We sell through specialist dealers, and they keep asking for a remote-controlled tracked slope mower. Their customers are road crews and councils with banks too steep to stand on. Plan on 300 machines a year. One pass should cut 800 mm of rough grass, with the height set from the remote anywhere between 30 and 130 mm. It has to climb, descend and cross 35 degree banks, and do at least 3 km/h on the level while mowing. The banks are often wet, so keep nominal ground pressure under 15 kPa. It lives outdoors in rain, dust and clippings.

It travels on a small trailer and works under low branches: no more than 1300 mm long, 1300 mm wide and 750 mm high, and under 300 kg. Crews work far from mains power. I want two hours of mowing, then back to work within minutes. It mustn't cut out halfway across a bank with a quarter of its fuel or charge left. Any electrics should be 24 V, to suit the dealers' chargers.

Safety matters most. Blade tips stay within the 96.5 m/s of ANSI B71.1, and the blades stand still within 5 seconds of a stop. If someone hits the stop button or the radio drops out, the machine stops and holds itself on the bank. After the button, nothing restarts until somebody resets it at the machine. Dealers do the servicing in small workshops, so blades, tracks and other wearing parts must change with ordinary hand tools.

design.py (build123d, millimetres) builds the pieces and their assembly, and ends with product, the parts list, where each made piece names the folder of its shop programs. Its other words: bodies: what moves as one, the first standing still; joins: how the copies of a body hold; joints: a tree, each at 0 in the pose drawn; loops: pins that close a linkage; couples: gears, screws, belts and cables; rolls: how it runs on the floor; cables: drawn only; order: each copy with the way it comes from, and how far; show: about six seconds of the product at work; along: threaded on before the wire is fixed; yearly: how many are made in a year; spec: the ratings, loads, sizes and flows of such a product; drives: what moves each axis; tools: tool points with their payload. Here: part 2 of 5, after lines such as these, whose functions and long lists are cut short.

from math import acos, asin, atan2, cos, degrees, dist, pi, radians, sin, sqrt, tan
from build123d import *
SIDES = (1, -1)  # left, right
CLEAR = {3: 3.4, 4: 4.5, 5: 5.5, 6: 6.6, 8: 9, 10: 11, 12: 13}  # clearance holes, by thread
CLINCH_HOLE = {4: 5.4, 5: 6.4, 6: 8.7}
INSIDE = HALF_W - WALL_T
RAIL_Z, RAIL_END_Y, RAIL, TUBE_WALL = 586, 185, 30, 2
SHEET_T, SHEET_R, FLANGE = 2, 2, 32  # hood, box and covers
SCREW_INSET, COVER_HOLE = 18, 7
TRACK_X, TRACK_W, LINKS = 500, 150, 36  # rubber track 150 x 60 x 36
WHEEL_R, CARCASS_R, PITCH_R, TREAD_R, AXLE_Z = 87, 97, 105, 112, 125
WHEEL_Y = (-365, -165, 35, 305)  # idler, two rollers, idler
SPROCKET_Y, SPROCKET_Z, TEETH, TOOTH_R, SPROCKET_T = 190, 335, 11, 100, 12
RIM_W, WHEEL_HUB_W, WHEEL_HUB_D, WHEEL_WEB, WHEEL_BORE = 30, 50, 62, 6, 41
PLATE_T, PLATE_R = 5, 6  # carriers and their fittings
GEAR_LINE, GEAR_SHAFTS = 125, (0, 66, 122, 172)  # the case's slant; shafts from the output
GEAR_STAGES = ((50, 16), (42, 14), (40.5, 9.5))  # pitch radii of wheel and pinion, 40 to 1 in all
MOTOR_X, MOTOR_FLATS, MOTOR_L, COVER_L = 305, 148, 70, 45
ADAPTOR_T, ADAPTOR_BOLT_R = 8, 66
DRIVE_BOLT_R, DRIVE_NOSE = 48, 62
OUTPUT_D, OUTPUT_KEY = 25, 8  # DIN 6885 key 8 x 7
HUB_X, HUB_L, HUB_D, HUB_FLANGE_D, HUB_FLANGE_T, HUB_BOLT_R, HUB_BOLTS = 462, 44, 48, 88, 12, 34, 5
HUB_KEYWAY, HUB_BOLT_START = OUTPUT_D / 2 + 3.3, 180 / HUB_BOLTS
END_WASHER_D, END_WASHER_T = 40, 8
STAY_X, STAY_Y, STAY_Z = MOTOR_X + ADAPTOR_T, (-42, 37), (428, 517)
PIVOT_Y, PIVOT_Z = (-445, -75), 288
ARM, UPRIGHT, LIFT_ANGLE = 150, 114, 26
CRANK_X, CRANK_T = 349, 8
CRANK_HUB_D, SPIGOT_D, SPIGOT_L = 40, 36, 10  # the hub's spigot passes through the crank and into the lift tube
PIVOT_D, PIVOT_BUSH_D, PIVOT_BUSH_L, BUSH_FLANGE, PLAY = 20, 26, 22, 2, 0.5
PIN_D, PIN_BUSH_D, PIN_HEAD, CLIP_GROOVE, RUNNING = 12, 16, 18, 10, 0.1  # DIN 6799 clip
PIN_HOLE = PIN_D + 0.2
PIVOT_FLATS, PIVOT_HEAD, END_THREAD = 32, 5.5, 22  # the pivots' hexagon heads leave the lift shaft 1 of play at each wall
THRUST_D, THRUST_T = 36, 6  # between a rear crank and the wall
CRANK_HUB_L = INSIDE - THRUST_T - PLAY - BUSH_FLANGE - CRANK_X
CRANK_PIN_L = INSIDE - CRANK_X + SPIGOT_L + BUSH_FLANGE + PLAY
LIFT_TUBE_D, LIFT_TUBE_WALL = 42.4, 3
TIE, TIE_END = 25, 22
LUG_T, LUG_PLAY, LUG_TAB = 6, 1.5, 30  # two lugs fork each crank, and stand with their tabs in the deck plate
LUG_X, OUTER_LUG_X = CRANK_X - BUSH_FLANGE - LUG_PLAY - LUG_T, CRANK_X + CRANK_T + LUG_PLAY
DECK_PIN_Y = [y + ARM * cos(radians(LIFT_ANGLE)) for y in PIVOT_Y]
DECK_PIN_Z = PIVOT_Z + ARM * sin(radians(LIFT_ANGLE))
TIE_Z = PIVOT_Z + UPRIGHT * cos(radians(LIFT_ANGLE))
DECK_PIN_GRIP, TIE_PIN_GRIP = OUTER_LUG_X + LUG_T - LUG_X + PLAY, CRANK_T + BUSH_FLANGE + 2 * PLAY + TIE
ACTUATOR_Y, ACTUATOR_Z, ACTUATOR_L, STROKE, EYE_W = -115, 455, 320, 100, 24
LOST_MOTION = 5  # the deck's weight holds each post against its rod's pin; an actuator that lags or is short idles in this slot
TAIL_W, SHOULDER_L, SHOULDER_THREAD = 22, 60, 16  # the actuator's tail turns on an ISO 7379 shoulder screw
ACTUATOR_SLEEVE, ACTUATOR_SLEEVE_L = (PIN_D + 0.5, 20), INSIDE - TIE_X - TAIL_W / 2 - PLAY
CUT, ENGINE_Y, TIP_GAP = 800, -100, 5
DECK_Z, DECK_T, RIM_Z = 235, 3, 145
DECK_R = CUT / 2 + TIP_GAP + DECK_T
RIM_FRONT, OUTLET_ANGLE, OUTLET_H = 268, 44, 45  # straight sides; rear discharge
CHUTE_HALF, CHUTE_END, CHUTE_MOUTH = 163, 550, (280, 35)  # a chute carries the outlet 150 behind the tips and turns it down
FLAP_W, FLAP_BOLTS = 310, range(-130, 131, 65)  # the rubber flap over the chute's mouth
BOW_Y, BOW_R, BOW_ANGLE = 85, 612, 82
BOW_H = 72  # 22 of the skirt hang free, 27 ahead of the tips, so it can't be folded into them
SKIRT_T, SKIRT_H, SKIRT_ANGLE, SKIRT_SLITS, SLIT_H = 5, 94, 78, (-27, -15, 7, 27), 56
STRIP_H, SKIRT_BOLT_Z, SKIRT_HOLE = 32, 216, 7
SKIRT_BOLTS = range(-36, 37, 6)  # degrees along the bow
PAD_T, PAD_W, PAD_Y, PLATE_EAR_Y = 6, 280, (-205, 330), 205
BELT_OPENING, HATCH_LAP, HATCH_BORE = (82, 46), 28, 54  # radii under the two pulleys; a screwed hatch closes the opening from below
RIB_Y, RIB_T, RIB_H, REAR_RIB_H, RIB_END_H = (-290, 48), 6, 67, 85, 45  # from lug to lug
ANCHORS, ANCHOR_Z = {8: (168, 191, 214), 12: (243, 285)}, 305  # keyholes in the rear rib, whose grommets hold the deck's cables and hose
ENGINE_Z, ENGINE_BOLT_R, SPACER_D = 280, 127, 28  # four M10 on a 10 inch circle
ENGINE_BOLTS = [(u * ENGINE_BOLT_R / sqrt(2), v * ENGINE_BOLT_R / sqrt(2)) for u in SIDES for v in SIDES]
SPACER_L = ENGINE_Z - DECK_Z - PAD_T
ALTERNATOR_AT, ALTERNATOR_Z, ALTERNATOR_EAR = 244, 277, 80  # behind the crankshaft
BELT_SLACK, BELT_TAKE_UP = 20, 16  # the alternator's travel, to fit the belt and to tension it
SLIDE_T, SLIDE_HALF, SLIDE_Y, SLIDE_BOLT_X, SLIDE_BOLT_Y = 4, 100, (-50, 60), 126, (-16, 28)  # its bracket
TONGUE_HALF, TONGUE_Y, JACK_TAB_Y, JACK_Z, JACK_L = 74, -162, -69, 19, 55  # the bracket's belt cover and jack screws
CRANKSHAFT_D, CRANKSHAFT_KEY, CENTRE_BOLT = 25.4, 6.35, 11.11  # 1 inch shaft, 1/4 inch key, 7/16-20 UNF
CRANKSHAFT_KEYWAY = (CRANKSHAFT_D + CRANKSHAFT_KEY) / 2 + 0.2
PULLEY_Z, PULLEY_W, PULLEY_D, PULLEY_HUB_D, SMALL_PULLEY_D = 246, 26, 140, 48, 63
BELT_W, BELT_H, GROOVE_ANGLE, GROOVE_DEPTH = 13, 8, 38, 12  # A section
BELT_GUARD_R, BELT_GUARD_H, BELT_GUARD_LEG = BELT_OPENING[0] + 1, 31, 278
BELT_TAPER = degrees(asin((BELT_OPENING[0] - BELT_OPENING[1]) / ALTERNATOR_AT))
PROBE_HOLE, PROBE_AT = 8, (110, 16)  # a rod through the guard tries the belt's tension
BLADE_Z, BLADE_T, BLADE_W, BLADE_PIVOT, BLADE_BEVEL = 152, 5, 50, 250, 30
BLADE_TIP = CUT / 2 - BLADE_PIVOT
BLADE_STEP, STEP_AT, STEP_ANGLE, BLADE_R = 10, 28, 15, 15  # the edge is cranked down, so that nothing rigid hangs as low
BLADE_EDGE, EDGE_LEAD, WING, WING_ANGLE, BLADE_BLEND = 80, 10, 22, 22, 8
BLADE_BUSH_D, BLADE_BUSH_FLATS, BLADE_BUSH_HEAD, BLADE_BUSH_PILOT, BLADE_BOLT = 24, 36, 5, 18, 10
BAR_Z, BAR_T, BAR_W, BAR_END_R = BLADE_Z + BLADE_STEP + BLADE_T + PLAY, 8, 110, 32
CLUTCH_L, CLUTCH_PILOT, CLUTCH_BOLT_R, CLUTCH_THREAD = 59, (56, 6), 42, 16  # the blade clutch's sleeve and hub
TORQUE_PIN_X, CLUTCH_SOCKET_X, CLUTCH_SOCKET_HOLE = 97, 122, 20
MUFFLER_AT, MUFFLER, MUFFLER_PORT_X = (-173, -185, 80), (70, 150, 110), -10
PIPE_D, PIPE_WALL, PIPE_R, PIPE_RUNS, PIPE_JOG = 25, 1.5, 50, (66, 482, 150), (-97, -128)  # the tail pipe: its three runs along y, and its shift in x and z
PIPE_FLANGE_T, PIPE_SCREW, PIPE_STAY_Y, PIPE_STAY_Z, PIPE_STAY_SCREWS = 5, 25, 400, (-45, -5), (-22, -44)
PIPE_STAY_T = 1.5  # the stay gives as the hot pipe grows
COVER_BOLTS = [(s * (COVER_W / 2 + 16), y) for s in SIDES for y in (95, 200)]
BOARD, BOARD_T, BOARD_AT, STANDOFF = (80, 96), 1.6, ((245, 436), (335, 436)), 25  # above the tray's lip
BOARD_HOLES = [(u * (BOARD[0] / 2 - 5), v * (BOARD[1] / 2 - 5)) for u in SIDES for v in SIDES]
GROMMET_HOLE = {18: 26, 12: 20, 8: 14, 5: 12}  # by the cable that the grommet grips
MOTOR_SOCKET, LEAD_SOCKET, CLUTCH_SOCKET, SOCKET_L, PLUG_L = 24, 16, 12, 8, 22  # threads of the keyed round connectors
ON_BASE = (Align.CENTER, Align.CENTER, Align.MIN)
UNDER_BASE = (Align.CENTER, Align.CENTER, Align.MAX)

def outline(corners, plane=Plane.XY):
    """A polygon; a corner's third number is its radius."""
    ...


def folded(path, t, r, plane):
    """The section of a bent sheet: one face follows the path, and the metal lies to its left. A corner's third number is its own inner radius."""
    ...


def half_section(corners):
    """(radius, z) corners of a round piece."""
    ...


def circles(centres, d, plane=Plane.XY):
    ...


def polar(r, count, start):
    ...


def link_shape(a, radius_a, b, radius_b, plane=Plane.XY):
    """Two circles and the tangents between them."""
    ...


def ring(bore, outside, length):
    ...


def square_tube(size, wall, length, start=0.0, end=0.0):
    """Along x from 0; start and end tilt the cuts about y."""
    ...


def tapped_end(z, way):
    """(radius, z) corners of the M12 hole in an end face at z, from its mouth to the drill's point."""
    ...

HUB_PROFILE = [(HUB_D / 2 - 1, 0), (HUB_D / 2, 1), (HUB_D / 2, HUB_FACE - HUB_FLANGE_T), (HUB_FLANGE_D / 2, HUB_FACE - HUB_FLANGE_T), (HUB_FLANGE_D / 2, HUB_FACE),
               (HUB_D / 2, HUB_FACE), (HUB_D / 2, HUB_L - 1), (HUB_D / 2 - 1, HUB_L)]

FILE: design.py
def keyed_bore(d, z0, z1):
    """(radius, z) corners of a bore with a lead-in at each end, from z1 down to z0."""
    return [(d / 2 + 0.5, z1), (d / 2, z1 - 0.5), (d / 2, z0 + 0.5), (d / 2 + 0.5, z0)]


def keyway(width, to):
    return outline([(0, -width / 2), (to, -width / 2), (to, width / 2), (0, width / 2)])


def make_sprocket_hub():
    with BuildPart() as part:
        revolve(half_section(HUB_PROFILE + keyed_bore(OUTPUT_D, 0, HUB_L)), Axis.Z)
        extrude(keyway(OUTPUT_KEY, HUB_KEYWAY), HUB_L, mode=Mode.SUBTRACT)
        with PolarLocations(HUB_BOLT_R, HUB_BOLTS, HUB_BOLT_START):
            Cylinder(4, HUB_L, align=ON_BASE, mode=Mode.SUBTRACT)
    return part.part


def make_end_washer():
    return ring(11.5, END_WASHER_D, END_WASHER_T)


TRACK_CORNERS = [(WHEEL_Y[0], AXLE_Z), (WHEEL_Y[-1], AXLE_Z), (SPROCKET_Y, SPROCKET_Z)]


def track_stations(shift):
    """A place at each link on the pitch line, z outward; shift, in links, is counted from a sprocket tooth."""
    legs = list(zip(TRACK_CORNERS, TRACK_CORNERS[1:] + TRACK_CORNERS[:1]))
    headings = [atan2(b[1] - a[1], b[0] - a[0]) % (2 * pi) for a, b in legs] + [2 * pi]
    runs = [(a, b, dist(a, b), h0, (h1 - h0) * PITCH_R) for (a, b), h0, h1 in zip(legs, headings, headings[1:])]
    length = sum(straight + arc for _, _, straight, _, arc in runs)
    first = runs[0][2] + runs[0][4] + runs[1][2] + (radians(GEAR_LINE - 360 / TEETH + 90) - headings[1]) * PITCH_R
    places = []
    for link in range(LINKS):
        along = (first + (link + shift) * length / LINKS) % length
        for a, b, straight, heading, arc in runs:
            if along <= straight + arc:
                share, turned = min(along / straight, 1), heading + max(along - straight, 0) / PITCH_R
                normal = Vector(0, sin(turned), -cos(turned))
                places.append(Location(Plane(Vector(0, a[0] + share * (b[0] - a[0]), a[1] + share * (b[1] - a[1])) + normal * PITCH_R, (1, 0, 0), normal)))
                break
            along -= straight + arc
    return places


def track_band(inner, outer, x0, x1):
    with BuildPart() as part:
        with BuildSketch(Plane.YZ.offset(x0)):
            triangle = outline(TRACK_CORNERS)
            offset(triangle, outer)
            add(offset(triangle, inner, mode=Mode.PRIVATE), mode=Mode.SUBTRACT)
        extrude(amount=x1 - x0)
    return part.part


def tread_lug(s):
    """A cranked bar with a nose and three fine sipes; the two rows face opposite ways."""
    top = [(19, -7), (40, -6), (50, -8), (58, -13), (71, -13), (71, 0), (58, 1), (51, 7), (49, 19), (35, 19), (32, 8), (19, 7)]
    root = [(14, -12), (39, -11), (48, -13), (57, -18), (74, -18), (74, 5), (60, 6), (55, 10), (53, 24), (31, 24), (28, 13), (14, 12)]
    with BuildPart() as part:
        loft([outline([(s * x, s * y) for x, y in corners], Plane.XY.offset(z - PITCH_R)) for corners, z in ((root, TREAD_R - 3), (top, AXLE_Z))], ruled=True)
        with Locations(*[(s * x, 0, AXLE_Z - PITCH_R) for x in (27, 43, 63)]):
            Box(0.8, 60, 0.6, align=UNDER_BASE, mode=Mode.SUBTRACT)
    return part.part


def guide_horn(s):
    with BuildPart() as part:
        loft([outline([(s * x0, -y), (s * x1, -y), (s * x1, y), (s * x0, y)], Plane.XY.offset(z - PITCH_R))
              for x0, x1, y, z in ((RIM_W / 2 + 1.5, 33, 13, WHEEL_R + 2), (RIM_W / 2 + 5, 29, 5, WHEEL_R - 22))], ruled=True)
    return part.part


def centre_mark():
    """The X that is moulded into the centre strip at each link."""
    with BuildPart() as part:
        with BuildSketch(Plane.XY.offset(TREAD_R - PITCH_R - 2)):
            for s in SIDES:
                Rectangle(1.5, 30, rotation=s * 32)
        extrude(amount=3)
    return part.part


def make_track():
    mark = centre_mark()
    with BuildPart() as part:
        add(track_band(CARCASS_R, TREAD_R, -TRACK_W / 2, TRACK_W / 2))
        add(track_band(WHEEL_R, CARCASS_R, -34, 34))
        for s in SIDES:
            add(track_band(TREAD_R - 3, TREAD_R + 1, s * 11.5 - 1.5, s * 11.5 + 1.5), mode=Mode.SUBTRACT)
            lug, horn = tread_lug(s), guide_horn(s)
            add([place * lug for place in track_stations(0.5 + 0.1 * s)] + [place * horn for place in track_stations(0.5)])
        with Locations(*track_stations(0)):
            with Locations((0, 0, -2)):
                Box(SPROCKET_T + 6, 38, 24, align=UNDER_BASE, mode=Mode.SUBTRACT)
        add([place * mark for place in track_stations(0.5)], mode=Mode.SUBTRACT)
        split(bisect_by=Plane.XY)
    return part.part


# ---- Lift
def make_crank():
    """The arm lies along x, the upright along y."""
    with BuildPart() as part:
        extrude(link_shape((0, 0), 28, (ARM, 0), 17), CRANK_T)
        extrude(link_shape((0, 0), 28, (0, UPRIGHT), 17), CRANK_T)
        fillet(part.edges().filter_by(Axis.Z).sort_by_distance((25, 25, CRANK_T / 2))[0], 15)
        extrude(circles([(0, 0)], SPIGOT_D + 0.3), CRANK_T, mode=Mode.SUBTRACT)
        extrude(circles([(ARM, 0), (0, UPRIGHT)], PIN_BUSH_D), CRANK_T, mode=Mode.SUBTRACT)
    return part.part


CRANK_HUB_PROFILE = [(SPIGOT_D / 2 - 1, -SPIGOT_L), (SPIGOT_D / 2, 1 - SPIGOT_L), (SPIGOT_D / 2, CRANK_T), (CRANK_HUB_D / 2, CRANK_T), (CRANK_HUB_D / 2, CRANK_HUB_L)]


def make_crank_hub():
    with BuildPart() as part:
        revolve(half_section(CRANK_HUB_PROFILE + keyed_bore(PIVOT_BUSH_D, -SPIGOT_L, CRANK_HUB_L)), Axis.Z)
    return part.part


def make_lift_tube():
    return ring(LIFT_TUBE_D - 2 * LIFT_TUBE_WALL, LIFT_TUBE_D, 2 * CRANK_X)


def bush_profile(outside, length):
    """The flange stands under z = 0; the body is 0.05 over its seat."""
    r = outside / 2 + 0.025
    return [(outside / 2 + 3, -BUSH_FLANGE), (outside / 2 + 3, 0), (r, 0), (r, length - 0.5), (r - 0.5, length)]


def bush(bore, outside, length):
    with BuildPart() as part:
        revolve(half_section([(bore / 2, -BUSH_FLANGE), *bush_profile(outside, length), (bore / 2, length)]), Axis.Z)
    return part.part


def make_pivot_bush():
    return bush(PIVOT_D, PIVOT_BUSH_D, PIVOT_BUSH_L)


def make_link_bush():
    return bush(PIN_D, PIN_BUSH_D, CRANK_T)


JOURNAL_R = (PIVOT_D - RUNNING) / 2
STUB_PROFILE = [(JOURNAL_R, PIVOT_HEAD), (JOURNAL_R, PIVOT_HEAD + 31), (JOURNAL_R - 1, PIVOT_HEAD + 32)]
CRANK_PIN_PROFILE = [(JOURNAL_R, 0), (JOURNAL_R, CRANK_PIN_L - 0.5), (JOURNAL_R - 0.5, CRANK_PIN_L)]


def hex_head(flats, z0, z1):
    """What is left of the hexagon bar: a spanner holds the piece by it."""
    with BuildPart() as part:
        with BuildSketch(Plane.XY.offset(z0)):
            RegularPolygon(flats / 2, 6, major_radius=False)
        extrude(amount=z1 - z0)
    return part.part


def make_pivot_stub():
    with BuildPart() as part:
        add(hex_head(PIVOT_FLATS, 0, PIVOT_HEAD))
        revolve(half_section([(0, PIVOT_HEAD), *STUB_PROFILE, (0, STUB_PROFILE[-1][1])]), Axis.Z)
        revolve(half_section([(0, 0), *tapped_end(0, 1)]), Axis.Z, mode=Mode.SUBTRACT)
    return part.part


def make_crank_pin():
    with BuildPart() as part:
        add(hex_head(PIVOT_FLATS, -PIVOT_HEAD, 0))
        revolve(half_section([(0, 0), *CRANK_PIN_PROFILE, *tapped_end(CRANK_PIN_L, -1)]), Axis.Z)
    return part.part


def make_thrust_washer():
    return ring(PIVOT_D + 0.3, THRUST_D, THRUST_T)


CLIP_SLOT, PIN_TAIL = 1.25, 4.5


def pin_profile(grip):
    r = (PIN_D - RUNNING) / 2
    return [(PIN_HEAD / 2, -3), (PIN_HEAD / 2, 0), (r, 0), (r, grip + PIN_TAIL - 1), (r - 1, grip + PIN_TAIL)]


def link_pin(grip):
    with BuildPart() as part:
        revolve(half_section([(0, -3), *pin_profile(grip), (0, grip + PIN_TAIL)]), Axis.Z)
        with Locations((0, 0, grip)):
            add(ring(CLIP_GROOVE, PIN_HEAD, CLIP_SLOT), mode=Mode.SUBTRACT)
    return part.part


def make_deck_pin():
    return link_pin(DECK_PIN_GRIP)


def make_tie_pin():
    return link_pin(TIE_PIN_GRIP)


TIE_SPAN = PIVOT_Y[1] - PIVOT_Y[0]


def make_tie_bar():
    with BuildPart() as part:
        add(square_tube(TIE, TUBE_WALL, TIE_SPAN + 2 * TIE_END))
        extrude(circles([(TIE_END, 0), (TIE_END + TIE_SPAN, 0)], PIN_D, Plane.XZ), TIE, both=True, mode=Mode.SUBTRACT)
    return part.part


def make_post_cheek():
    foot, rear = TIE_Z - 6 - ACTUATOR_Z, 16 + LOST_MOTION
    with BuildPart() as part:
        extrude(outline([(-16, foot), (rear, foot), (rear, 16, 12), (-16, 16, 12)]), PLATE_T)
        with BuildSketch():
            with Locations((LOST_MOTION / 2, 0)):
                SlotCenterToCenter(LOST_MOTION, PIN_HOLE)
        extrude(amount=PLATE_T, mode=Mode.SUBTRACT)
    return part.part


def make_actuator_sleeve():
    return ring(*ACTUATOR_SLEEVE, ACTUATOR_SLEEVE_L)


# ---- Deck and rotor; the flat pieces lie about the crankshaft
HATCH_SCREWS = [(-TORQUE_PIN_X, 0), (0, -TORQUE_PIN_X), *[(s * 70, 190) for s in SIDES], (0, ALTERNATOR_AT + 60)]
SLIDE_BOLTS = [(s * SLIDE_BOLT_X, ALTERNATOR_AT + y) for s in SIDES for y in SLIDE_BOLT_Y]
PAD_M8 = [(TORQUE_PIN_X, 0), *SLIDE_BOLTS]


def belt_outline(lap):
    return link_shape((0, 0), BELT_OPENING[0] + lap, (0, ALTERNATOR_AT), BELT_OPENING[1] + lap)


def deck_holes(m6_hole, m8_hole):
    with BuildSketch() as sketch:
        add(belt_outline(0))
        for centres, d in ((HATCH_SCREWS, m6_hole), (PAD_M8, m8_hole), (ENGINE_BOLTS, CLEAR[10]), ([(CLUTCH_SOCKET_X, 0)], CLUTCH_SOCKET_HOLE)):
            add(circles(centres, d))
    return sketch.sketch


def make_deck_plate():
    """Round behind, with an ear under each rear fork and a tail that roofs the chute."""
    centre = BOW_Y - ENGINE_Y
    corner = centre - sqrt(BOW_R ** 2 - DECK_R ** 2)
    with BuildPart() as part:
        with BuildSketch():
            with Locations((0, centre)):
                Circle(BOW_R)
            Rectangle(2 * DECK_R, 2 * DECK_R + 2 * BOW_R, mode=Mode.INTERSECT)
            add(outline([(-BOW_R, corner), (BOW_R, corner), (BOW_R, centre + BOW_R), (-BOW_R, centre + BOW_R)]), mode=Mode.SUBTRACT)
            add(outline([(-DECK_R, corner), (DECK_R, corner), (DECK_R, PLATE_EAR_Y, 20), (-DECK_R, PLATE_EAR_Y, 20)]))
            with BuildLine():
                arc = CenterArc((0, 0), DECK_R, 15, 150)
                Line(arc @ 1, arc @ 0)
            make_face()
            add(outline([(-CHUTE_HALF, 0), (CHUTE_HALF, 0), (CHUTE_HALF, CHUTE_END, 2 * DECK_T), (-CHUTE_HALF, CHUTE_END, 2 * DECK_T)]))
            add(deck_holes(COVER_HOLE, CLEAR[8]), mode=Mode.SUBTRACT)
            with Locations(*[(x, y - ENGINE_Y) for x, y in COVER_BOLTS]):
                Circle(CLINCH_HOLE[6] / 2, mode=Mode.SUBTRACT)
            with Locations(*[(s * (x + LUG_T / 2), y - ENGINE_Y) for s in SIDES for x in (LUG_X, OUTER_LUG_X) for y in DECK_PIN_Y]):
                Rectangle(LUG_T + 0.3, LUG_TAB + 0.3, mode=Mode.SUBTRACT)
        extrude(amount=DECK_T)
    return part.part


def make_engine_pad():
    with BuildPart() as part:
        with BuildSketch():
            with Locations((0, sum(PAD_Y) / 2)):
                RectangleRounded(PAD_W, PAD_Y[1] - PAD_Y[0], 20)
            add(deck_holes(6, 8), mode=Mode.SUBTRACT)
        extrude(amount=PAD_T)
    return part.part


def make_belt_hatch():
    with BuildPart() as part:
        with BuildSketch():
            add(belt_outline(HATCH_LAP))
            for centres, d in (([(0, 0)], HATCH_BORE), (HATCH_SCREWS, COVER_HOLE), (PAD_M8[:1], CLEAR[8]), ([bolt for bolt in ENGINE_BOLTS if bolt[1] > 0], SPACER_D)):
                add(circles(centres, d), mode=Mode.SUBTRACT)
        extrude(amount=SHEET_T)
    return part.part


def rib_foot(s):
    """From the pad's edge out to the lug, and up its face."""
    step = PAD_W / 2 + PLAY
    return [(s * step, PAD_T), (s * step, 0), (s * LUG_X, 0), (s * LUG_X, RIB_END_H)]


def make_deck_rib():
    """Stands on the deck plate and steps over the pad."""
    with BuildPart() as part:
        extrude(outline([*rib_foot(1), (PAD_W / 2, RIB_H), (-PAD_W / 2, RIB_H), *rib_foot(-1)[::-1]]), RIB_T / 2, both=True)
    return part.part


def make_rear_rib():
    """Arches over the belt, holds the cables on the left, and lets the tail pipe pass on the right."""
    arch, arch_top = TONGUE_HALF + 2, ALTERNATOR_Z - DECK_Z + 1
    top = [(ANCHORS[12][-1] + 22, REAR_RIB_H, 6), (-PAD_W / 2, REAR_RIB_H, 20), (-PAD_W / 2 - 50, RIB_END_H, 20)]
    with BuildPart() as part:
        with BuildSketch():
            add(outline([(arch, arch_top, 3), (arch, PAD_T), *rib_foot(1), *top, *rib_foot(-1)[::-1], (-arch, PAD_T), (-arch, arch_top, 3)]))
            for d, row in ANCHORS.items():
                with Locations(*[(x, ANCHOR_Z - DECK_Z) for x in row]):
                    Circle(GROMMET_HOLE[d] / 2, mode=Mode.SUBTRACT)
                    Rectangle(d + 1, RIB_H, align=(Align.CENTER, Align.MIN), mode=Mode.SUBTRACT)
        extrude(amount=RIB_T / 2, both=True)
    return part.part


def bow(inner, t, height, angle, middle=-90):
    """A rolled band about z, hanging from z = 0."""
    with BuildPart() as part:
        revolve(outline([(inner, -height), (inner + t, -height), (inner + t, 0), (inner, 0)], Plane.XZ.rotated((0, 0, middle - angle / 2))), Axis.Z, angle)
    return part.part


RIM_H = DECK_Z - DECK_T - RIM_Z


def make_deck_rim():
    with BuildPart() as part:
        add(bow(DECK_R - DECK_T, DECK_T, RIM_H, 180, 90))
        with Locations(*[(s * (DECK_R - DECK_T / 2), -RIM_FRONT / 2) for s in SIDES]):
            Box(DECK_T, RIM_FRONT, RIM_H, align=UNDER_BASE)
        with Locations((0, 0, OUTLET_H - RIM_H)):
            add(bow(DECK_R - 2 * DECK_T, 3 * DECK_T, OUTLET_H, OUTLET_ANGLE, 90), mode=Mode.SUBTRACT)
    return part.part


SKIRT_BOLT_DROP = DECK_Z - DECK_T - SKIRT_BOLT_Z


def bolted_bow(inner, t, height, angle):
    with BuildPart() as part:
        add(bow(inner, t, height, angle))
        with Locations(*[Rot(0, 0, a) * Pos(0, -inner, -SKIRT_BOLT_DROP) * Rot(90, 0, 0) for a in SKIRT_BOLTS]):
            Cylinder(SKIRT_HOLE / 2, 4 * t, mode=Mode.SUBTRACT)
    return part.part


def make_deck_bow():
    return bolted_bow(BOW_R - DECK_T, DECK_T, BOW_H, BOW_ANGLE)


SLIT_W = 3


def make_skirt():
    with BuildPart() as part:
        add(bolted_bow(BOW_R, SKIRT_T, SKIRT_H, SKIRT_ANGLE))
        with Locations(*[Rot(0, 0, a) * Pos(0, -BOW_R, -SKIRT_H) for a in SKIRT_SLITS]):
            Box(SLIT_W, 4 * SKIRT_T, SLIT_H, align=ON_BASE, mode=Mode.SUBTRACT)
    return part.part


def make_skirt_strip():
    return bolted_bow(BOW_R + SKIRT_T, DECK_T, STRIP_H, SKIRT_ANGLE)


def make_chute():
    """From the rim's outlet rearward. Its sides stop what the tips throw, and its end keeps a foot from them."""
    start, (mouth_w, mouth_h) = sqrt(DECK_R ** 2 - (CHUTE_HALF - DECK_T) ** 2), CHUTE_MOUTH
    with BuildPart() as part:
        extrude(folded([(CHUTE_HALF, start), (CHUTE_HALF, CHUTE_END), (-CHUTE_HALF, CHUTE_END), (-CHUTE_HALF, start)], DECK_T, DECK_T, Plane.XY), RIM_H, dir=(0, 0, -1))
        with BuildSketch(Plane.XZ.offset(-CHUTE_END)):
            with Locations((0, -RIM_H)):
                RectangleRounded(mouth_w, 2 * mouth_h, 8)
            with Locations(*[(x, -SKIRT_BOLT_DROP) for x in FLAP_BOLTS]):
                Circle(SKIRT_HOLE / 2)
        extrude(amount=DECK_T, mode=Mode.SUBTRACT)
        extrude(circles([(y - ENGINE_Y, z - DECK_Z + DECK_T) for y, z in PIPE_STAY_BOLTS], COVER_HOLE, Plane.YZ.offset(-CHUTE_HALF)), DECK_T, mode=Mode.SUBTRACT)
    return part.part


def bolted_flap(t, height):
    with BuildPart() as part:
        with BuildSketch():
            with Locations((0, -height / 2)):
                RectangleRounded(FLAP_W, height, 3)
            with Locations(*[(x, -SKIRT_BOLT_DROP) for x in FLAP_BOLTS]):
                Circle(SKIRT_HOLE / 2, mode=Mode.SUBTRACT)
        extrude(amount=t)
    return part.part


def make_chute_flap():
    return bolted_flap(SKIRT_T, SKIRT_H)


def make_flap_strip():
    return bolted_flap(DECK_T, STRIP_H)


def make_deck_lug():
    foot, tab = DECK_Z - DECK_PIN_Z, LUG_TAB / 2
    with BuildPart() as part:
        extrude(outline([(-36, foot), (-tab, foot), (-tab, foot - DECK_T), (tab, foot - DECK_T), (tab, foot), (36, foot), (14, 17, 12), (-14, 17, 12)]), LUG_T)
        extrude(circles([(0, 0)], PIN_HOLE), LUG_T, mode=Mode.SUBTRACT)
    return part.part


def make_belt_guard():
    """Open above: the engine and the alternator's bracket cover it."""
    with BuildPart() as part:
        add(bow(BELT_GUARD_R, SHEET_T, BELT_GUARD_H, 180 + 2 * BELT_TAPER))
        for s in SIDES:
            leg = Rot(0, 0, s * BELT_TAPER) * Pos(s * (BELT_GUARD_R + SHEET_T / 2), 0)
            with Locations(leg):
                Box(SHEET_T, BELT_GUARD_LEG, BELT_GUARD_H, align=(Align.CENTER, Align.MIN, Align.MAX))
            with Locations(leg * Pos(0, PROBE_AT[0], -PROBE_AT[1]) * Rot(0, 90, 0)):
                Cylinder(PROBE_HOLE / 2, 2 * SHEET_T, mode=Mode.SUBTRACT)
    return part.part


SLIDE_H = ALTERNATOR_Z - SLIDE_T - DECK_Z - PAD_T


def make_alternator_bracket():
    """A hat that slides on the pad, about the alternator's axis. Its tongue and rear flange cover the belt; jack screws in its two tabs bear on the rear rib."""
    foot, (y0, y1), t = PAD_W / 2, SLIDE_Y, SLIDE_T
    slot_front, slot_rear = SLIDE_BOLT_Y[0] - BELT_TAKE_UP, SLIDE_BOLT_Y[1] + BELT_SLACK  # one slot in each foot takes both of its bolts
    hat = [(-foot, 0), (-SLIDE_HALF, 0), (-SLIDE_HALF, SLIDE_H), (SLIDE_HALF, SLIDE_H), (SLIDE_HALF, 0), (foot, 0)]
    with BuildPart() as part:
        extrude(folded(hat, t, t, Plane.XZ.offset(-y1)), y1 - y0, dir=(0, -1, 0))
        extrude(outline([(-TONGUE_HALF, y0), (-TONGUE_HALF, TONGUE_Y, 4), (TONGUE_HALF, TONGUE_Y, 4), (TONGUE_HALF, y0)], Plane.XY.offset(SLIDE_H)), t)
        extrude(folded([(y1, SLIDE_H), (y1 + 2 * t, SLIDE_H), (y1 + 2 * t, 2)], t, t, Plane.YZ), SLIDE_HALF - 2 * t, both=True)
        for s in SIDES:
            extrude(folded([(JACK_TAB_Y, SLIDE_H), (JACK_TAB_Y, 0), (y0, 0)], t, t, Plane.YZ.offset(s * SLIDE_BOLT_X)), foot - SLIDE_BOLT_X, both=True)
        with BuildSketch():
            with Locations(*[(s * SLIDE_BOLT_X, (slot_front + slot_rear) / 2) for s in SIDES]):
                SlotCenterToCenter(slot_rear - slot_front, CLEAR[8], rotation=90)
            Circle(SMALL_PULLEY_D / 2 + 2)
            with GridLocations(2 * ALTERNATOR_EAR, 0, 2, 1):
                Circle(CLEAR[10] / 2)
        extrude(amount=SLIDE_H + t, mode=Mode.SUBTRACT)
        extrude(circles([(s * SLIDE_BOLT_X, JACK_Z) for s in SIDES], 8, Plane.XZ.offset(-JACK_TAB_Y)), -t, mode=Mode.SUBTRACT)
    return part.part


PIPE_START = (MUFFLER_AT[0] + MUFFLER_PORT_X, ENGINE_Y + MUFFLER_AT[1] + MUFFLER[1] / 2, ENGINE_Z + MUFFLER_AT[2])
PIPE_X, PIPE_Z = PIPE_START[0] + PIPE_JOG[0], PIPE_START[2] + PIPE_JOG[1]
PIPE_STAY_BOLTS = [(PIPE_STAY_Y + y, PIPE_Z + sum(PIPE_STAY_Z) / 2) for y in PIPE_STAY_SCREWS]


def make_tail_pipe():
    """From the muffler's rear face to the open air behind the deck."""
    (first_run, slant, last_run), (x, z) = PIPE_RUNS, PIPE_JOG
    with BuildPart() as part:
        with BuildLine() as path:
            FilletPolyline((0, 0, 0), (0, first_run, 0), (x, first_run + slant, z), (x, first_run + slant + last_run, z), radius=PIPE_R)
        with BuildSketch(Plane.XZ):
            Circle(PIPE_D / 2)
            Circle(PIPE_D / 2 - PIPE_WALL, mode=Mode.SUBTRACT)
        sweep(path=path.line)
    return part.part


PIPE_SCREWS = [(0, k * PIPE_SCREW) for k in SIDES]


def make_pipe_flange():
    with BuildPart() as part:
        for screw in PIPE_SCREWS:
            extrude(link_shape((0, 0), 19, screw, 9), PIPE_FLANGE_T)
        extrude(circles([(0, 0)], PIPE_D + 0.3), PIPE_FLANGE_T, mode=Mode.SUBTRACT)
        extrude(circles(PIPE_SCREWS, CLEAR[6]), PIPE_FLANGE_T, mode=Mode.SUBTRACT)
    return part.part


def make_pipe_stay():
    """About the pipe's last run; its foot is bolted to the chute."""
    reach, (z0, z1), t = -CHUTE_HALF - PIPE_X, PIPE_STAY_Z, PIPE_STAY_T
    with BuildPart() as part:
        extrude(folded([(reach, PIPE_STAY_SCREWS[-1] - 12), (reach, 0), (reach - 20, 0)], t, t, Plane.XY.offset(z0)), z1 - z0, dir=(0, 0, 1))
        extrude(outline([(reach - 20, z0), (reach - 20, z1), (10, 21, 20), (-21, 21, 20), (-21, -21, 20)], Plane.XZ), t)
        extrude(circles([(0, 0)], PIPE_D + 0.3, Plane.XZ), t, mode=Mode.SUBTRACT)
        extrude(circles([(y, (z0 + z1) / 2) for y in PIPE_STAY_SCREWS], COVER_HOLE, Plane.YZ.offset(reach)), -t, mode=Mode.SUBTRACT)
    return part.part


def make_spacer():
    return ring(CLEAR[10], SPACER_D, SPACER_L)


def vee_groove(d, z):
    """(radius, z) corners of an A-section groove about z, upward."""
    root = BELT_W / 2 - GROOVE_DEPTH * tan(radians(GROOVE_ANGLE / 2))
    return [(d / 2, z - BELT_W / 2), (d / 2 - GROOVE_DEPTH, z - root), (d / 2 - GROOVE_DEPTH, z + root), (d / 2, z + BELT_W / 2)]


PULLEY_RIM = 20
BELT_Z = PULLEY_Z + PULLEY_RIM / 2


def make_pulley():
    with BuildPart() as part:
        revolve(half_section([(PULLEY_D / 2, 0), *vee_groove(PULLEY_D, PULLEY_RIM / 2), (PULLEY_D / 2, PULLEY_RIM), (PULLEY_HUB_D / 2, PULLEY_RIM), (PULLEY_HUB_D / 2, PULLEY_W),
                              *keyed_bore(CRANKSHAFT_D, 0, PULLEY_W)]), Axis.Z)
        extrude(keyway(CRANKSHAFT_KEY, CRANKSHAFT_KEYWAY), PULLEY_W, mode=Mode.SUBTRACT)
    return part.part


def make_blade_bar():
    with BuildPart() as part:
        for s in SIDES:
            extrude(link_shape((0, 0), BAR_W / 2, (s * BLADE_PIVOT, 0), BAR_END_R), BAR_T)
        with BuildSketch():
            Circle(CLUTCH_PILOT[0] / 2 + 0.2)
            with PolarLocations(CLUTCH_BOLT_R, 4, 45):
                Circle(CLEAR[10] / 2)
            with PolarLocations(BLADE_PIVOT, 2):
                Circle(BLADE_BUSH_PILOT / 2 + 0.15)
        extrude(amount=BAR_T, mode=Mode.SUBTRACT)
    return part.part

def make_blade():
    """Along x from its pivot; the edge leads at -y, the wing lifts the grass at +y. Both stand out from a shank that is nowhere notched.
    No corner outreaches the tip as it swings, and it passes under the bar."""
    half, step_end, flare = BLADE_W / 2, STEP_AT + BLADE_STEP / tan(radians(STEP_ANGLE)), BLADE_EDGE - EDGE_LEAD - 2
    edge, root, wing_end = -half - EDGE_LEAD, half + BLADE_BLEND, BLADE_TIP - 12
    corner = root + BLADE_R * tan(radians(WING_ANGLE / 2)) + 2
    wing = [(root, 0), (corner, 0), (corner + WING * cos(radians(WING_ANGLE)), WING * sin(radians(WING_ANGLE)))]
    with BuildPart() as part:
        extrude(folded([(0, BLADE_STEP), (STEP_AT, BLADE_STEP), (step_end, 0), (BLADE_EDGE, 0)], BLADE_T, BLADE_R, Plane.XZ), half, both=True)
        with Locations((0, 0, BLADE_STEP)):
            Cylinder(half, BLADE_T, arc_size=180, rotation=(0, 0, 90), align=(None, None, Align.MIN))
        with BuildSketch():
            with BuildLine():
                Polyline((BLADE_EDGE - BLADE_BLEND, half), (flare, half), (flare, -half), (BLADE_EDGE, edge), (BLADE_TIP - 5, edge), (BLADE_TIP, 0), (BLADE_TIP - 4, root), (BLADE_EDGE, root))
                RadiusArc((BLADE_EDGE, root), (BLADE_EDGE - BLADE_BLEND, half), BLADE_BLEND)
            make_face()
        extrude(amount=BLADE_T, dir=(0, 0, 1))
        extrude(folded(wing, BLADE_T, BLADE_R, Plane.YZ.offset(BLADE_EDGE)), wing_end - BLADE_EDGE, dir=(1, 0, 0))
        fillet(part.edges().filter_by(Axis.Z).sort_by_distance((flare, -half, BLADE_T / 2))[0], BLADE_BLEND / 2)
        extrude(outline([(edge, 0), (edge + BLADE_T / tan(radians(BLADE_BEVEL)), BLADE_T), (edge, BLADE_T)], Plane.YZ.offset(flare)), BLADE_TIP, dir=(1, 0, 0), mode=Mode.SUBTRACT)
        extrude(circles([(0, 0)], BLADE_BUSH_D + 0.5, Plane.XY.offset(BLADE_STEP)), BLADE_T, mode=Mode.SUBTRACT)
    return part.part


BLADE_BUSH_PROFILE = [(BLADE_BUSH_D / 2, 0), (BLADE_BUSH_D / 2, BLADE_T + PLAY), (BLADE_BUSH_PILOT / 2, BLADE_T + PLAY),
                      (BLADE_BUSH_PILOT / 2, BLADE_T + BAR_T - 1), (BLADE_BUSH_PILOT / 2 - 0.5, BLADE_T + BAR_T - 0.5)]


def make_blade_bush():
    tip = BLADE_BUSH_PROFILE[-1][1]
    with BuildPart() as part:
        add(hex_head(BLADE_BUSH_FLATS, -BLADE_BUSH_HEAD, 0))
        revolve(half_section([(0, 0), *BLADE_BUSH_PROFILE, (0, tip)]), Axis.Z)
        Cylinder(BLADE_BOLT / 2, 2 * tip, mode=Mode.SUBTRACT)
    return part.part


def bare_board():
    with BuildPart() as part:
        with BuildSketch():
            Rectangle(*BOARD)
            with Locations(*BOARD_HOLES):
                Circle(3.2 / 2, mode=Mode.SUBTRACT)
        extrude(amount=BOARD_T)
    return part.part


def make_relay_board():
    return bare_board()


def make_engine_board():
    return bare_board()


# ---- Bought: keyed round connectors with a screw ring; ring and insert are drawn as one
def keyed_insert(d, play):
    with BuildPart() as part:
        with Locations((0, 0, 2)):
            Cylinder(d / 2 - 2.5 + play, SOCKET_L - 2, align=ON_BASE)
        split(bisect_by=Plane.YZ.offset(d / 2 - 4 + play), keep=Keep.BOTTOM)
    return part.part


def socket(d):
    with BuildPart() as part:
        Cylinder(d / 2, SOCKET_L, align=ON_BASE)
        add(keyed_insert(d, 0.1), mode=Mode.SUBTRACT)
    return part.part


def plug(d, cable_d):
    with BuildPart() as part:
        revolve(half_section([(d / 2, 1), (d / 2 + 2.5, 1), (d / 2 + 2.5, SOCKET_L + 3), (cable_d / 2 + 1, SOCKET_L + 6), (cable_d / 2 + 1, PLUG_L), (0, PLUG_L), (0, SOCKET_L), (d / 2, SOCKET_L)]), Axis.Z)
        add(keyed_insert(d, 0))
    return part.part


# ---- Bought: gearmotor. Along z, outboard; the motor from its flange, the reducer from the wall
# Gears are drawn at their pitch circles, and bearings as plain rings
def octagon(flats, z, r=6):
    corner = flats / 2 / cos(pi / 8)
    return outline([(corner * cos(pi / 8 + k * pi / 4), corner * sin(pi / 8 + k * pi / 4), r) for k in range(8)], Plane.XY.offset(z))


def stepped(steps, x=0.0):
    """A shaft of (radius, from, to) steps along z."""
    with BuildPart() as part:
        for r, z0, z1 in steps:
            with Locations((x, 0, z0)):
                Cylinder(r, z1 - z0, align=ON_BASE)
    return part.part


MOTOR_BEARING_Z, OUTPUT_BEARING_Z = (-MOTOR_L, -11), (-28, 26)
MOTOR_SOCKET_AT = Pos(0, MOTOR_FLATS / 2, 19 - MOTOR_L) * Rot(-90, 0, 0)
MOTOR_EARS, EAR_T = polar(MOTOR_FLATS / 2 + 7, 4, 22.5), 15
COVER_BAND, BAND_FLATS = 10, MOTOR_FLATS + 8
CASE_BOSSES, BOSS_Z = [(x, k * (64.5 - x * 0.07)) for x in (10, 70, 130, 180) for k in SIDES] + [(-64, 0), (GEAR_SHAFTS[-1] + 52, 0)], -74
GEAR_Z = ((-57, -35), (-75, -59), (-91, -77))  # the three meshes, from the output
CASE_FACE, MESH_GAP = STAY_X - INSIDE, 0.2


def make_motor_housing():
    with BuildPart() as part:
        extrude(octagon(MOTOR_FLATS - 8, -MOTOR_L), MOTOR_L)
        extrude(octagon(MOTOR_FLATS + 6, -11), 11)
        with Locations((0, 0, -MOTOR_L)):
            with PolarLocations(MOTOR_FLATS / 2 - 1, 8, 22.5):
                Cylinder(6, MOTOR_L, align=ON_BASE)
            with PolarLocations(MOTOR_FLATS / 2 - 4, 8):
                Box(7, 4, MOTOR_L, align=ON_BASE)
        with Locations(*MOTOR_EARS):
            Cylinder(8, EAR_T, align=UNDER_BASE)
        with Locations(MOTOR_SOCKET_AT):
            Cylinder(MOTOR_SOCKET / 2 + 2, 6, align=UNDER_BASE)
            add(socket(MOTOR_SOCKET))
        add(stepped([(60, 11 - MOTOR_L, -11), (17.5, -MOTOR_L, 0)]), mode=Mode.SUBTRACT)
    return part.part


def make_motor_stator():
    with BuildPart() as part:
        add(ring(76, 120, 40))
        with PolarLocations(46, 12):
            Box(14, 5, 40, align=ON_BASE, mode=Mode.SUBTRACT)
    return part.part


def make_motor_rotor():
    pinion = [z - CASE_FACE + ADAPTOR_T for z in GEAR_Z[2]]
    return stepped([(7.45, -MOTOR_L - 28, pinion[0]), (37, -55, -15), (10, 11.1 - MOTOR_L, -11.1), (GEAR_STAGES[2][1] - MESH_GAP, *pinion)])


def make_hall_board():
    with BuildPart() as part:
        add(ring(56, 84, BOARD_T))
        with PolarLocations(34, 3, 0, 90):
            Box(3, 4, 3.2, align=ON_BASE)
    return part.part


def make_motor_bearing():  # 6202
    return ring(15, 35, 11)


def make_motor_brake():
    return stepped([(52, -8, 0), (44, -30, -8)]) - stepped([(8, -30, 0)])


def make_brake_cover():
    with BuildPart() as part:
        loft([octagon(MOTOR_FLATS + 4, 0), octagon(MOTOR_FLATS, 10 - COVER_L), octagon(MOTOR_FLATS - 16, -COVER_L)], ruled=True)
        extrude(octagon(BAND_FLATS, 0), -COVER_BAND)
        loft([octagon(MOTOR_FLATS - 14, 0), octagon(MOTOR_FLATS - 22, 3 - COVER_L)], ruled=True, mode=Mode.SUBTRACT)
        with Locations((0, 0, -COVER_L)):
            with GridLocations(11, 0, 7, 1):
                Box(5, 70, 8, mode=Mode.SUBTRACT)
    return part.part


def make_case_screw():  # its head only
    with BuildPart() as part:
        Cylinder(3.5, 4, align=ON_BASE)
        with BuildSketch(Plane.XY.offset(4)):
            RegularPolygon(1.5, 6, major_radius=False)
        extrude(amount=-2.5, mode=Mode.SUBTRACT)
    return part.part


def make_release_knob():
    with BuildPart() as part:
        Box(20, 30, 20, align=ON_BASE)
        fillet(part.edges().filter_by(Axis.Y), 2)
    return part.part


def make_release_lever():
    with BuildPart() as part:
        with Locations((0, -40, 0)):
            Box(12, 50, 6, align=ON_BASE)
        with Locations((0, -20, 0)):
            Box(18, 10, 22, align=ON_BASE)
        with BuildSketch(Plane.XY.offset(20)):
            with Locations((0, -22)):
                SlotOverall(40, 12, rotation=90)
                SlotOverall(36, 8, rotation=90, mode=Mode.SUBTRACT)
        extrude(amount=2)
    return part.part


def make_reducer_case():
    motor = (GEAR_SHAFTS[-1], 0)
    shell = lambda grow, z: link_shape((0, 0), 60 + grow, motor, 48 + grow, Plane.XY.offset(z))
    with BuildPart() as part:
        extrude(shell(0, CASE_FACE), -26 - CASE_FACE)
        extrude(shell(5, -68), 10)
        with Locations(*[(x, y, BOSS_Z) for x, y in CASE_BOSSES]):
            Cylinder(7, 24, align=ON_BASE)
        add(stepped([(76, CASE_FACE - ADAPTOR_T, CASE_FACE)], motor[0]))
        add(stepped([(38, -26, -14), (60, -14, 0), (DRIVE_NOSE / 2, 0, 48)]))
        for x in GEAR_SHAFTS[1:3]:
            add(stepped([(18, -26, -22)], x))
        extrude(shell(-6, -93), 61, mode=Mode.SUBTRACT)
        add(stepped([(22, -32, 41), (26, -32, OUTPUT_BEARING_Z[0] + 15), (26, OUTPUT_BEARING_Z[1], 41), (21, 41, 48)]), mode=Mode.SUBTRACT)
        add([stepped([(7.5, -97, -26)], x) for x in GEAR_SHAFTS[1:3]] + [stepped([(12, CASE_FACE - ADAPTOR_T, -93)], motor[0])], mode=Mode.SUBTRACT)
        with PolarLocations(DRIVE_BOLT_R, 4, 45):
            Cylinder(5, 14, align=UNDER_BASE, mode=Mode.SUBTRACT)
        with Locations(*[(x, y, CASE_FACE) for x, y in ADAPTOR_HOLES]):
            Cylinder(3, ADAPTOR_T, align=UNDER_BASE, mode=Mode.SUBTRACT)
    return part.part


ADAPTOR_HOLES = [(GEAR_SHAFTS[-1] + ADAPTOR_BOLT_R * cos(radians(180 + a - GEAR_LINE)), ADAPTOR_BOLT_R * sin(radians(180 + a - GEAR_LINE))) for a in (-20, 20)]


def lay_shaft(stage):
    """The wheel of one stage and the pinion of the next."""
    return stepped([(7.45, -96.9, -26.1), (GEAR_STAGES[stage][0] - MESH_GAP, *GEAR_Z[stage]), (GEAR_STAGES[stage - 1][1] - MESH_GAP, GEAR_Z[stage][1], GEAR_Z[stage - 1][1])])


def make_first_lay_shaft():
    return lay_shaft(2)


def make_second_lay_shaft():
    return lay_shaft(1)


SHOULDER, OUTPUT_END, KEY_L = HUB_X - INSIDE, HUB_X - INSIDE + HUB_L - 2, 32


def make_output_shaft():
    with BuildPart() as part:
        add(stepped([(GEAR_STAGES[0][0] - MESH_GAP, *GEAR_Z[0]), (15, -35, OUTPUT_BEARING_Z[0] - 0.1), (OUTPUT_D / 2 - 0.02, -35, OUTPUT_END), (15, 41.1, SHOULDER)]))
        with Locations((OUTPUT_D / 2 - 4, 0, SHOULDER + 5)):
            Box(7, OUTPUT_KEY, KEY_L, align=(Align.MIN, Align.CENTER, Align.MIN), mode=Mode.SUBTRACT)
        add(stepped([(5, OUTPUT_END - 24, OUTPUT_END)]), mode=Mode.SUBTRACT)
    return part.part


def make_output_bearing():  # 6205
    return ring(OUTPUT_D, 52, 15)


def make_output_seal():  # lip seal 30 x 42 x 7
    with BuildPart() as part:
        revolve(half_section([(21, 0), (21, 7), (16, 7), (14.6, 5), (17, 3), (17, 5.5), (19.5, 5.5), (19.5, 0)]), Axis.Z)
    return part.part


def parallel_key(width, height, length):
    with BuildPart() as part:
        Box(height, width, length, align=(Align.MIN, Align.CENTER, Align.MIN))
    return part.part


# ---- Bought: lift actuator. Along z from its rear pin, the motor along y
TUBE_END, PISTON_L, MOTOR_OFFSET = 195, 12, (27, 60)
PISTON_END = TUBE_END - 12
ACTUATOR_SOCKET_AT = Pos(0, 18, 130) * Rot(-90, 0, 0)


def make_actuator_body():
    with BuildPart() as part:
        with Locations((0, 0, -14)):
            Box(TAIL_W, TAIL_W, 40, align=ON_BASE)
        with Locations((0, 0, 24)):
            Box(44, 50, 68, align=ON_BASE)
        with Locations((0, 0, 92)):
            Box(36, 36, TUBE_END - 92, align=ON_BASE)
        fillet(part.edges().filter_by(Axis.Z), 5)
        with Locations(Pos(MOTOR_OFFSET[0], -14, MOTOR_OFFSET[1]) * Rot(-90, 0, 0)):
            Cylinder(29, 42, align=ON_BASE)
        with Locations(ACTUATOR_SOCKET_AT):
            add(socket(LEAD_SOCKET))
        add(stepped([(13.1, PISTON_END - PISTON_L - STROKE, PISTON_END), (10.05, PISTON_END, TUBE_END)]), mode=Mode.SUBTRACT)
        with Locations(Rot(90, 0, 0), Rot(0, 90, 0)):
            Cylinder(PIN_D / 2 + 0.1, TAIL_W, mode=Mode.SUBTRACT)
    return part.part


def make_actuator_motor():
    with BuildPart() as part:
        revolve(half_section([(0, 0), (30, 0), (30, 94), (31, 94), (31, 101, 2), (13, 101), (12, 104), (0, 104)]), Axis.Z)
        with Locations((0, 0, 101)):
            with PolarLocations(23, 2, 60):
                Cylinder(3.5, 2, align=ON_BASE)
    return part.part


def make_actuator_rod():
    with BuildPart() as part:
        add(stepped([(13, PISTON_END - PISTON_L, PISTON_END), (10, PISTON_END, ACTUATOR_L - 20)]))
        with Locations((0, 0, ACTUATOR_L - 22)):
            Box(EYE_W, 22, 34, align=ON_BASE)
        fillet(part.edges().filter_by(Axis.X).group_by(Axis.Z)[-1], 8)
        with Locations(Pos(0, 0, ACTUATOR_L) * Rot(0, 90, 0)):
            Cylinder(PIN_D / 2, EYE_W, mode=Mode.SUBTRACT)
    return part.part


# ---- Bought: engine, about its crankshaft from the mounting face; alternator likewise
# Piston, rod and valve gear are left out
SHROUD_Z, SCREEN_Z, SCREEN_R = 150, 262, 89
OIL_AT, STARTER_AT, PUMP_AT, FILTER_AT = (-150, 50), (152, 62), (152, 62, 225), (170, 127, 190)
ENGINE_SOCKET_AT = Pos(110, 0, 105) * Rot(0, 90, 0)
TERMINAL_L = 14
EARTH_STUDS = (Pos(104, 0, 62) * Rot(0, 90, 0), Pos(0, 104, 68) * Rot(-90, 0, 0))  # bare bosses: for the earth cable, and for the alternator's strap
STARTER_STUD = Pos(24, 0, 35) * Rot(0, 90, 0)
ALTERNATOR_STUDS = [Rot(0, 0, a) * Pos(60, 0, 68) * Rot(0, 90, 0) for a in (-45, -135)]  # plus and minus
SHAFT_TOP, SHAFT_END, ENGINE_KEY_L = PULLEY_Z + PULLEY_W - ENGINE_Z, -85, 66


def make_engine_block():
    with BuildPart() as part:
        revolve(half_section([(0, -6), (26, -6), (26, 0), (116, 0), (116, 38), (106, 42), (106, SHROUD_Z - 4), (122, SHROUD_Z - 4), (122, SHROUD_Z), (0, SHROUD_Z)]), Axis.Z)
        with Locations(*ENGINE_BOLTS):
            Cylinder(15, 34, align=ON_BASE)
        with Locations((0, -170, 92)):
            Box(96, 170, 92)
            with GridLocations(0, 11, 1, 11):
                Box(132, 3, 112)
        with Locations((0, -266, 92)):
            Box(104, 26, 84)
        with Locations((-128, OIL_AT[1], 45), (128, STARTER_AT[1], 70), (-92, -200, 80), (92, -200, 110)):  # oil gallery, starter foot, exhaust and inlet ports
            Box(92, 30, 30)
        with Locations(ENGINE_SOCKET_AT):
            Cylinder(LEAD_SOCKET / 2 + 3, 8, align=UNDER_BASE)
            add(socket(LEAD_SOCKET))
        with Locations(*EARTH_STUDS):
            Cylinder(4, TERMINAL_L, align=ON_BASE)
        add(stepped([(96, 14, 136), (17.55, -6, SHROUD_Z)]), mode=Mode.SUBTRACT)
        with Locations(Pos(0, -80, 92) * Rot(90, 0, 0)):
            Cylinder(43, 140, align=ON_BASE, mode=Mode.SUBTRACT)
        with Locations(*ENGINE_BOLTS):
            Cylinder(5, 26, align=ON_BASE, mode=Mode.SUBTRACT)
    return part.part


def make_crankshaft():  # with flywheel and fan
    with BuildPart() as part:
        add(stepped([(CRANKSHAFT_D / 2 - 0.02, SHAFT_END, SHAFT_TOP), (17.5, SHAFT_TOP, 72), (17.5, 112, 160), (30, 14.1, 20), (30, 130, 135.9), (66, 54, 76), (66, 108, 128), (84, 156, 200)]))
        add(stepped([(19, 76, 108)], 36))
        with Locations((0, 0, 200)):
            with PolarLocations(62, 12):
                Box(42, 3, 34, align=ON_BASE)
        with Locations(((CRANKSHAFT_D - CRANKSHAFT_KEY) / 2, 0, SHAFT_END + 5)):
            add(parallel_key(CRANKSHAFT_KEY, CRANKSHAFT_KEY, ENGINE_KEY_L), mode=Mode.SUBTRACT)
        add(stepped([(CENTRE_BOLT / 2, SHAFT_END, SHAFT_END + 32)]), mode=Mode.SUBTRACT)
    return part.part


SHROUD_ROWS = ((SHROUD_Z, 126, -272, 130, 60), (205, 125, -258, 128, 66), (238, 123, -205, 126, 72), (250, 117, -150, 120, 78))  # z, half width, front, rear, corner


def shroud_body(wall):
    with BuildPart() as part:
        loft([outline([(-w + wall, y0 + wall, r + 25), (w - wall, y0 + wall, r + 25), (w - wall, y1 - wall, r - 15), (-w + wall, y1 - wall, r - 15)], Plane.XY.offset(z - wall * (z > SHROUD_Z)))
              for z, w, y0, y1, r in SHROUD_ROWS], ruled=True)
    return part.part


def make_engine_shroud():
    top = SHROUD_ROWS[-1][0]
    with BuildPart() as part:
        add(shroud_body(0))
        revolve(half_section([(0, top), (114, top), (107, SCREEN_Z), (0, SCREEN_Z)]), Axis.Z)
        add(shroud_body(7), mode=Mode.SUBTRACT)
        add(stepped([(SCREEN_R - 3, 230, SCREEN_Z)]), mode=Mode.SUBTRACT)
    return part.part


def make_fan_screen():
    with BuildPart() as part:
        with BuildSketch():
            for r in range(SCREEN_R, 26, -8):
                Circle(r)
                Circle(r - 3.2, mode=Mode.SUBTRACT)
            with PolarLocations(53, 16):
                Rectangle(68, 2.4)
        extrude(amount=5)
        Cylinder(21, 8, align=ON_BASE)
    return part.part


def make_screen_ring():
    with BuildPart() as part:
        revolve(half_section([(SCREEN_R, 0), (104, 0), (102, 9, 3), (SCREEN_R + 2, 9, 2)]), Axis.Z)
    return part.part


def make_oil_tube():
    return ring(18, 26, 165)


def make_oil_cap():
    with BuildPart() as part:
        revolve(half_section([(0, 0), (18, 0), (18, 16, 2), (0, 17)]), Axis.Z)
        with PolarLocations(18, 18):
            Box(2.4, 2.4, 13, align=ON_BASE)
    return part.part


def make_starter():  # with the fuel pump's body on top
    with BuildPart() as part:
        add(stepped([(26, 0, 85), (19, 85, PUMP_AT[2] - 107)]))
        with Locations(Pos(PUMP_AT[0] - STARTER_AT[0], 0, PUMP_AT[2] - 85) * Rot(0, 90, 0)):
            Cylinder(25, 24, align=UNDER_BASE)
        with Locations(STARTER_STUD):
            Cylinder(4, TERMINAL_L, align=ON_BASE)
    return part.part


def make_fuel_pump():
    with BuildPart() as part:
        add(stepped([(20, 0, 6), (12, 6, 12)]))
        with PolarLocations(16, 4, 45):
            Cylinder(3, 9, align=ON_BASE)
    return part.part


FILTER_END, FILTER_BARB = 18, 16


def make_fuel_filter():
    with BuildPart() as part:
        revolve(half_section([(0, -FILTER_END - FILTER_BARB), (3.4, -FILTER_END - FILTER_BARB), (3.4, -FILTER_END), (11, -FILTER_END, 4), (13, FILTER_END, 4), (0, FILTER_END)]), Axis.Z)
    return part.part


def make_pump_hose():
    """From the filter's top to the pump's inlet."""
    start, end = (*FILTER_AT[:2], FILTER_AT[2] + FILTER_END), (PUMP_AT[0] - 6, PUMP_AT[1] + 25, PUMP_AT[2])
    with BuildPart() as part:
        with BuildLine() as path:
            Spline(start, end, tangents=((0, 0, 1), (0, -1, 0)))
        with BuildSketch(Plane(start)):
            Circle(HOSE_D / 2)
        sweep(path=path.line)
    return part.part


def make_air_cleaner():  # with the carburettor
    with BuildPart() as part:
        Box(66, 130, 120)
        fillet(part.edges(), 14)
    return part.part


def make_muffler():
    with BuildPart() as part:
        Box(*MUFFLER)
        fillet(part.edges().filter_by(Axis.Y), 26)
        with GridLocations(0, 24, 1, 6):  # the heat guard's ribs
            Box(MUFFLER[0], 6, 80)
        with BuildSketch(Plane.XZ.offset(-MUFFLER[1] / 2)):
            with Locations((MUFFLER_PORT_X, 0)):
                Circle(PIPE_D / 2 - PIPE_WALL)
                with Locations(*PIPE_SCREWS):
                    Circle(3)
        extrude(amount=14, mode=Mode.SUBTRACT)
    return part.part


def make_alternator():
    with BuildPart() as part:
        revolve(half_section([(0, 0), (62, 0, 5), (62, 108, 8), (50, 110), (48, 135, 5), (0, 135)]), Axis.Z)
        with BuildSketch():
            SlotCenterToCenter(2 * ALTERNATOR_EAR, 28)
        extrude(amount=24)
        with Locations(*ALTERNATOR_STUDS):
            Cylinder(4, TERMINAL_L, align=ON_BASE)
        add(stepped([(47, 14, 96), (8.55, 0, 112)]), mode=Mode.SUBTRACT)
        with Locations((0, 0, 86)):
            with PolarLocations(55, 14):
                Box(22, 7, 18, mode=Mode.SUBTRACT)
        with GridLocations(2 * ALTERNATOR_EAR, 0, 2, 1):
            Cylinder(5, 24, align=ON_BASE, mode=Mode.SUBTRACT)
    return part.part


def make_alternator_rotor():  # with its pulley
    low = PULLEY_Z - ALTERNATOR_Z
    with BuildPart() as part:
        add(stepped([(8.5, low, 110), (45, 28, 82), (14, 14.1, 95.9)]))
        revolve(half_section([(0, low), (SMALL_PULLEY_D / 2, low), *vee_groove(SMALL_PULLEY_D, BELT_Z - ALTERNATOR_Z), (SMALL_PULLEY_D / 2, low + PULLEY_RIM), (0, low + PULLEY_RIM)]), Axis.Z)
    return part.part


def make_belt():
    narrow = BELT_W / 2 - BELT_H * tan(radians(GROOVE_ANGLE / 2))
    loop = lambda depth, z: link_shape((0, 0), PULLEY_D / 2 - depth, (0, ALTERNATOR_AT), SMALL_PULLEY_D / 2 - depth, Plane.XY.offset(z))
    with BuildPart() as part:
        extrude(loop(0, 0), BELT_W / 2, both=True)
        loft([loop(*row) for row in ((-1, -BELT_W / 2 - 0.4), (BELT_H, -narrow), (BELT_H, narrow), (-1, BELT_W / 2 + 0.4))], ruled=True, mode=Mode.SUBTRACT)
    return part.part


# ---- Bought: blade clutch, hanging from the pulley. It is drawn engaged, and its two bearings as plain seats
# Without current, springs draw the armature down on the brake ring; engaged, it slips when a blade strikes
CLUTCH_FACE = BAR_Z + BAR_T - PULLEY_Z
CLUTCH_SOCKET_AT = Pos(CLUTCH_SOCKET_X, 0, -3)
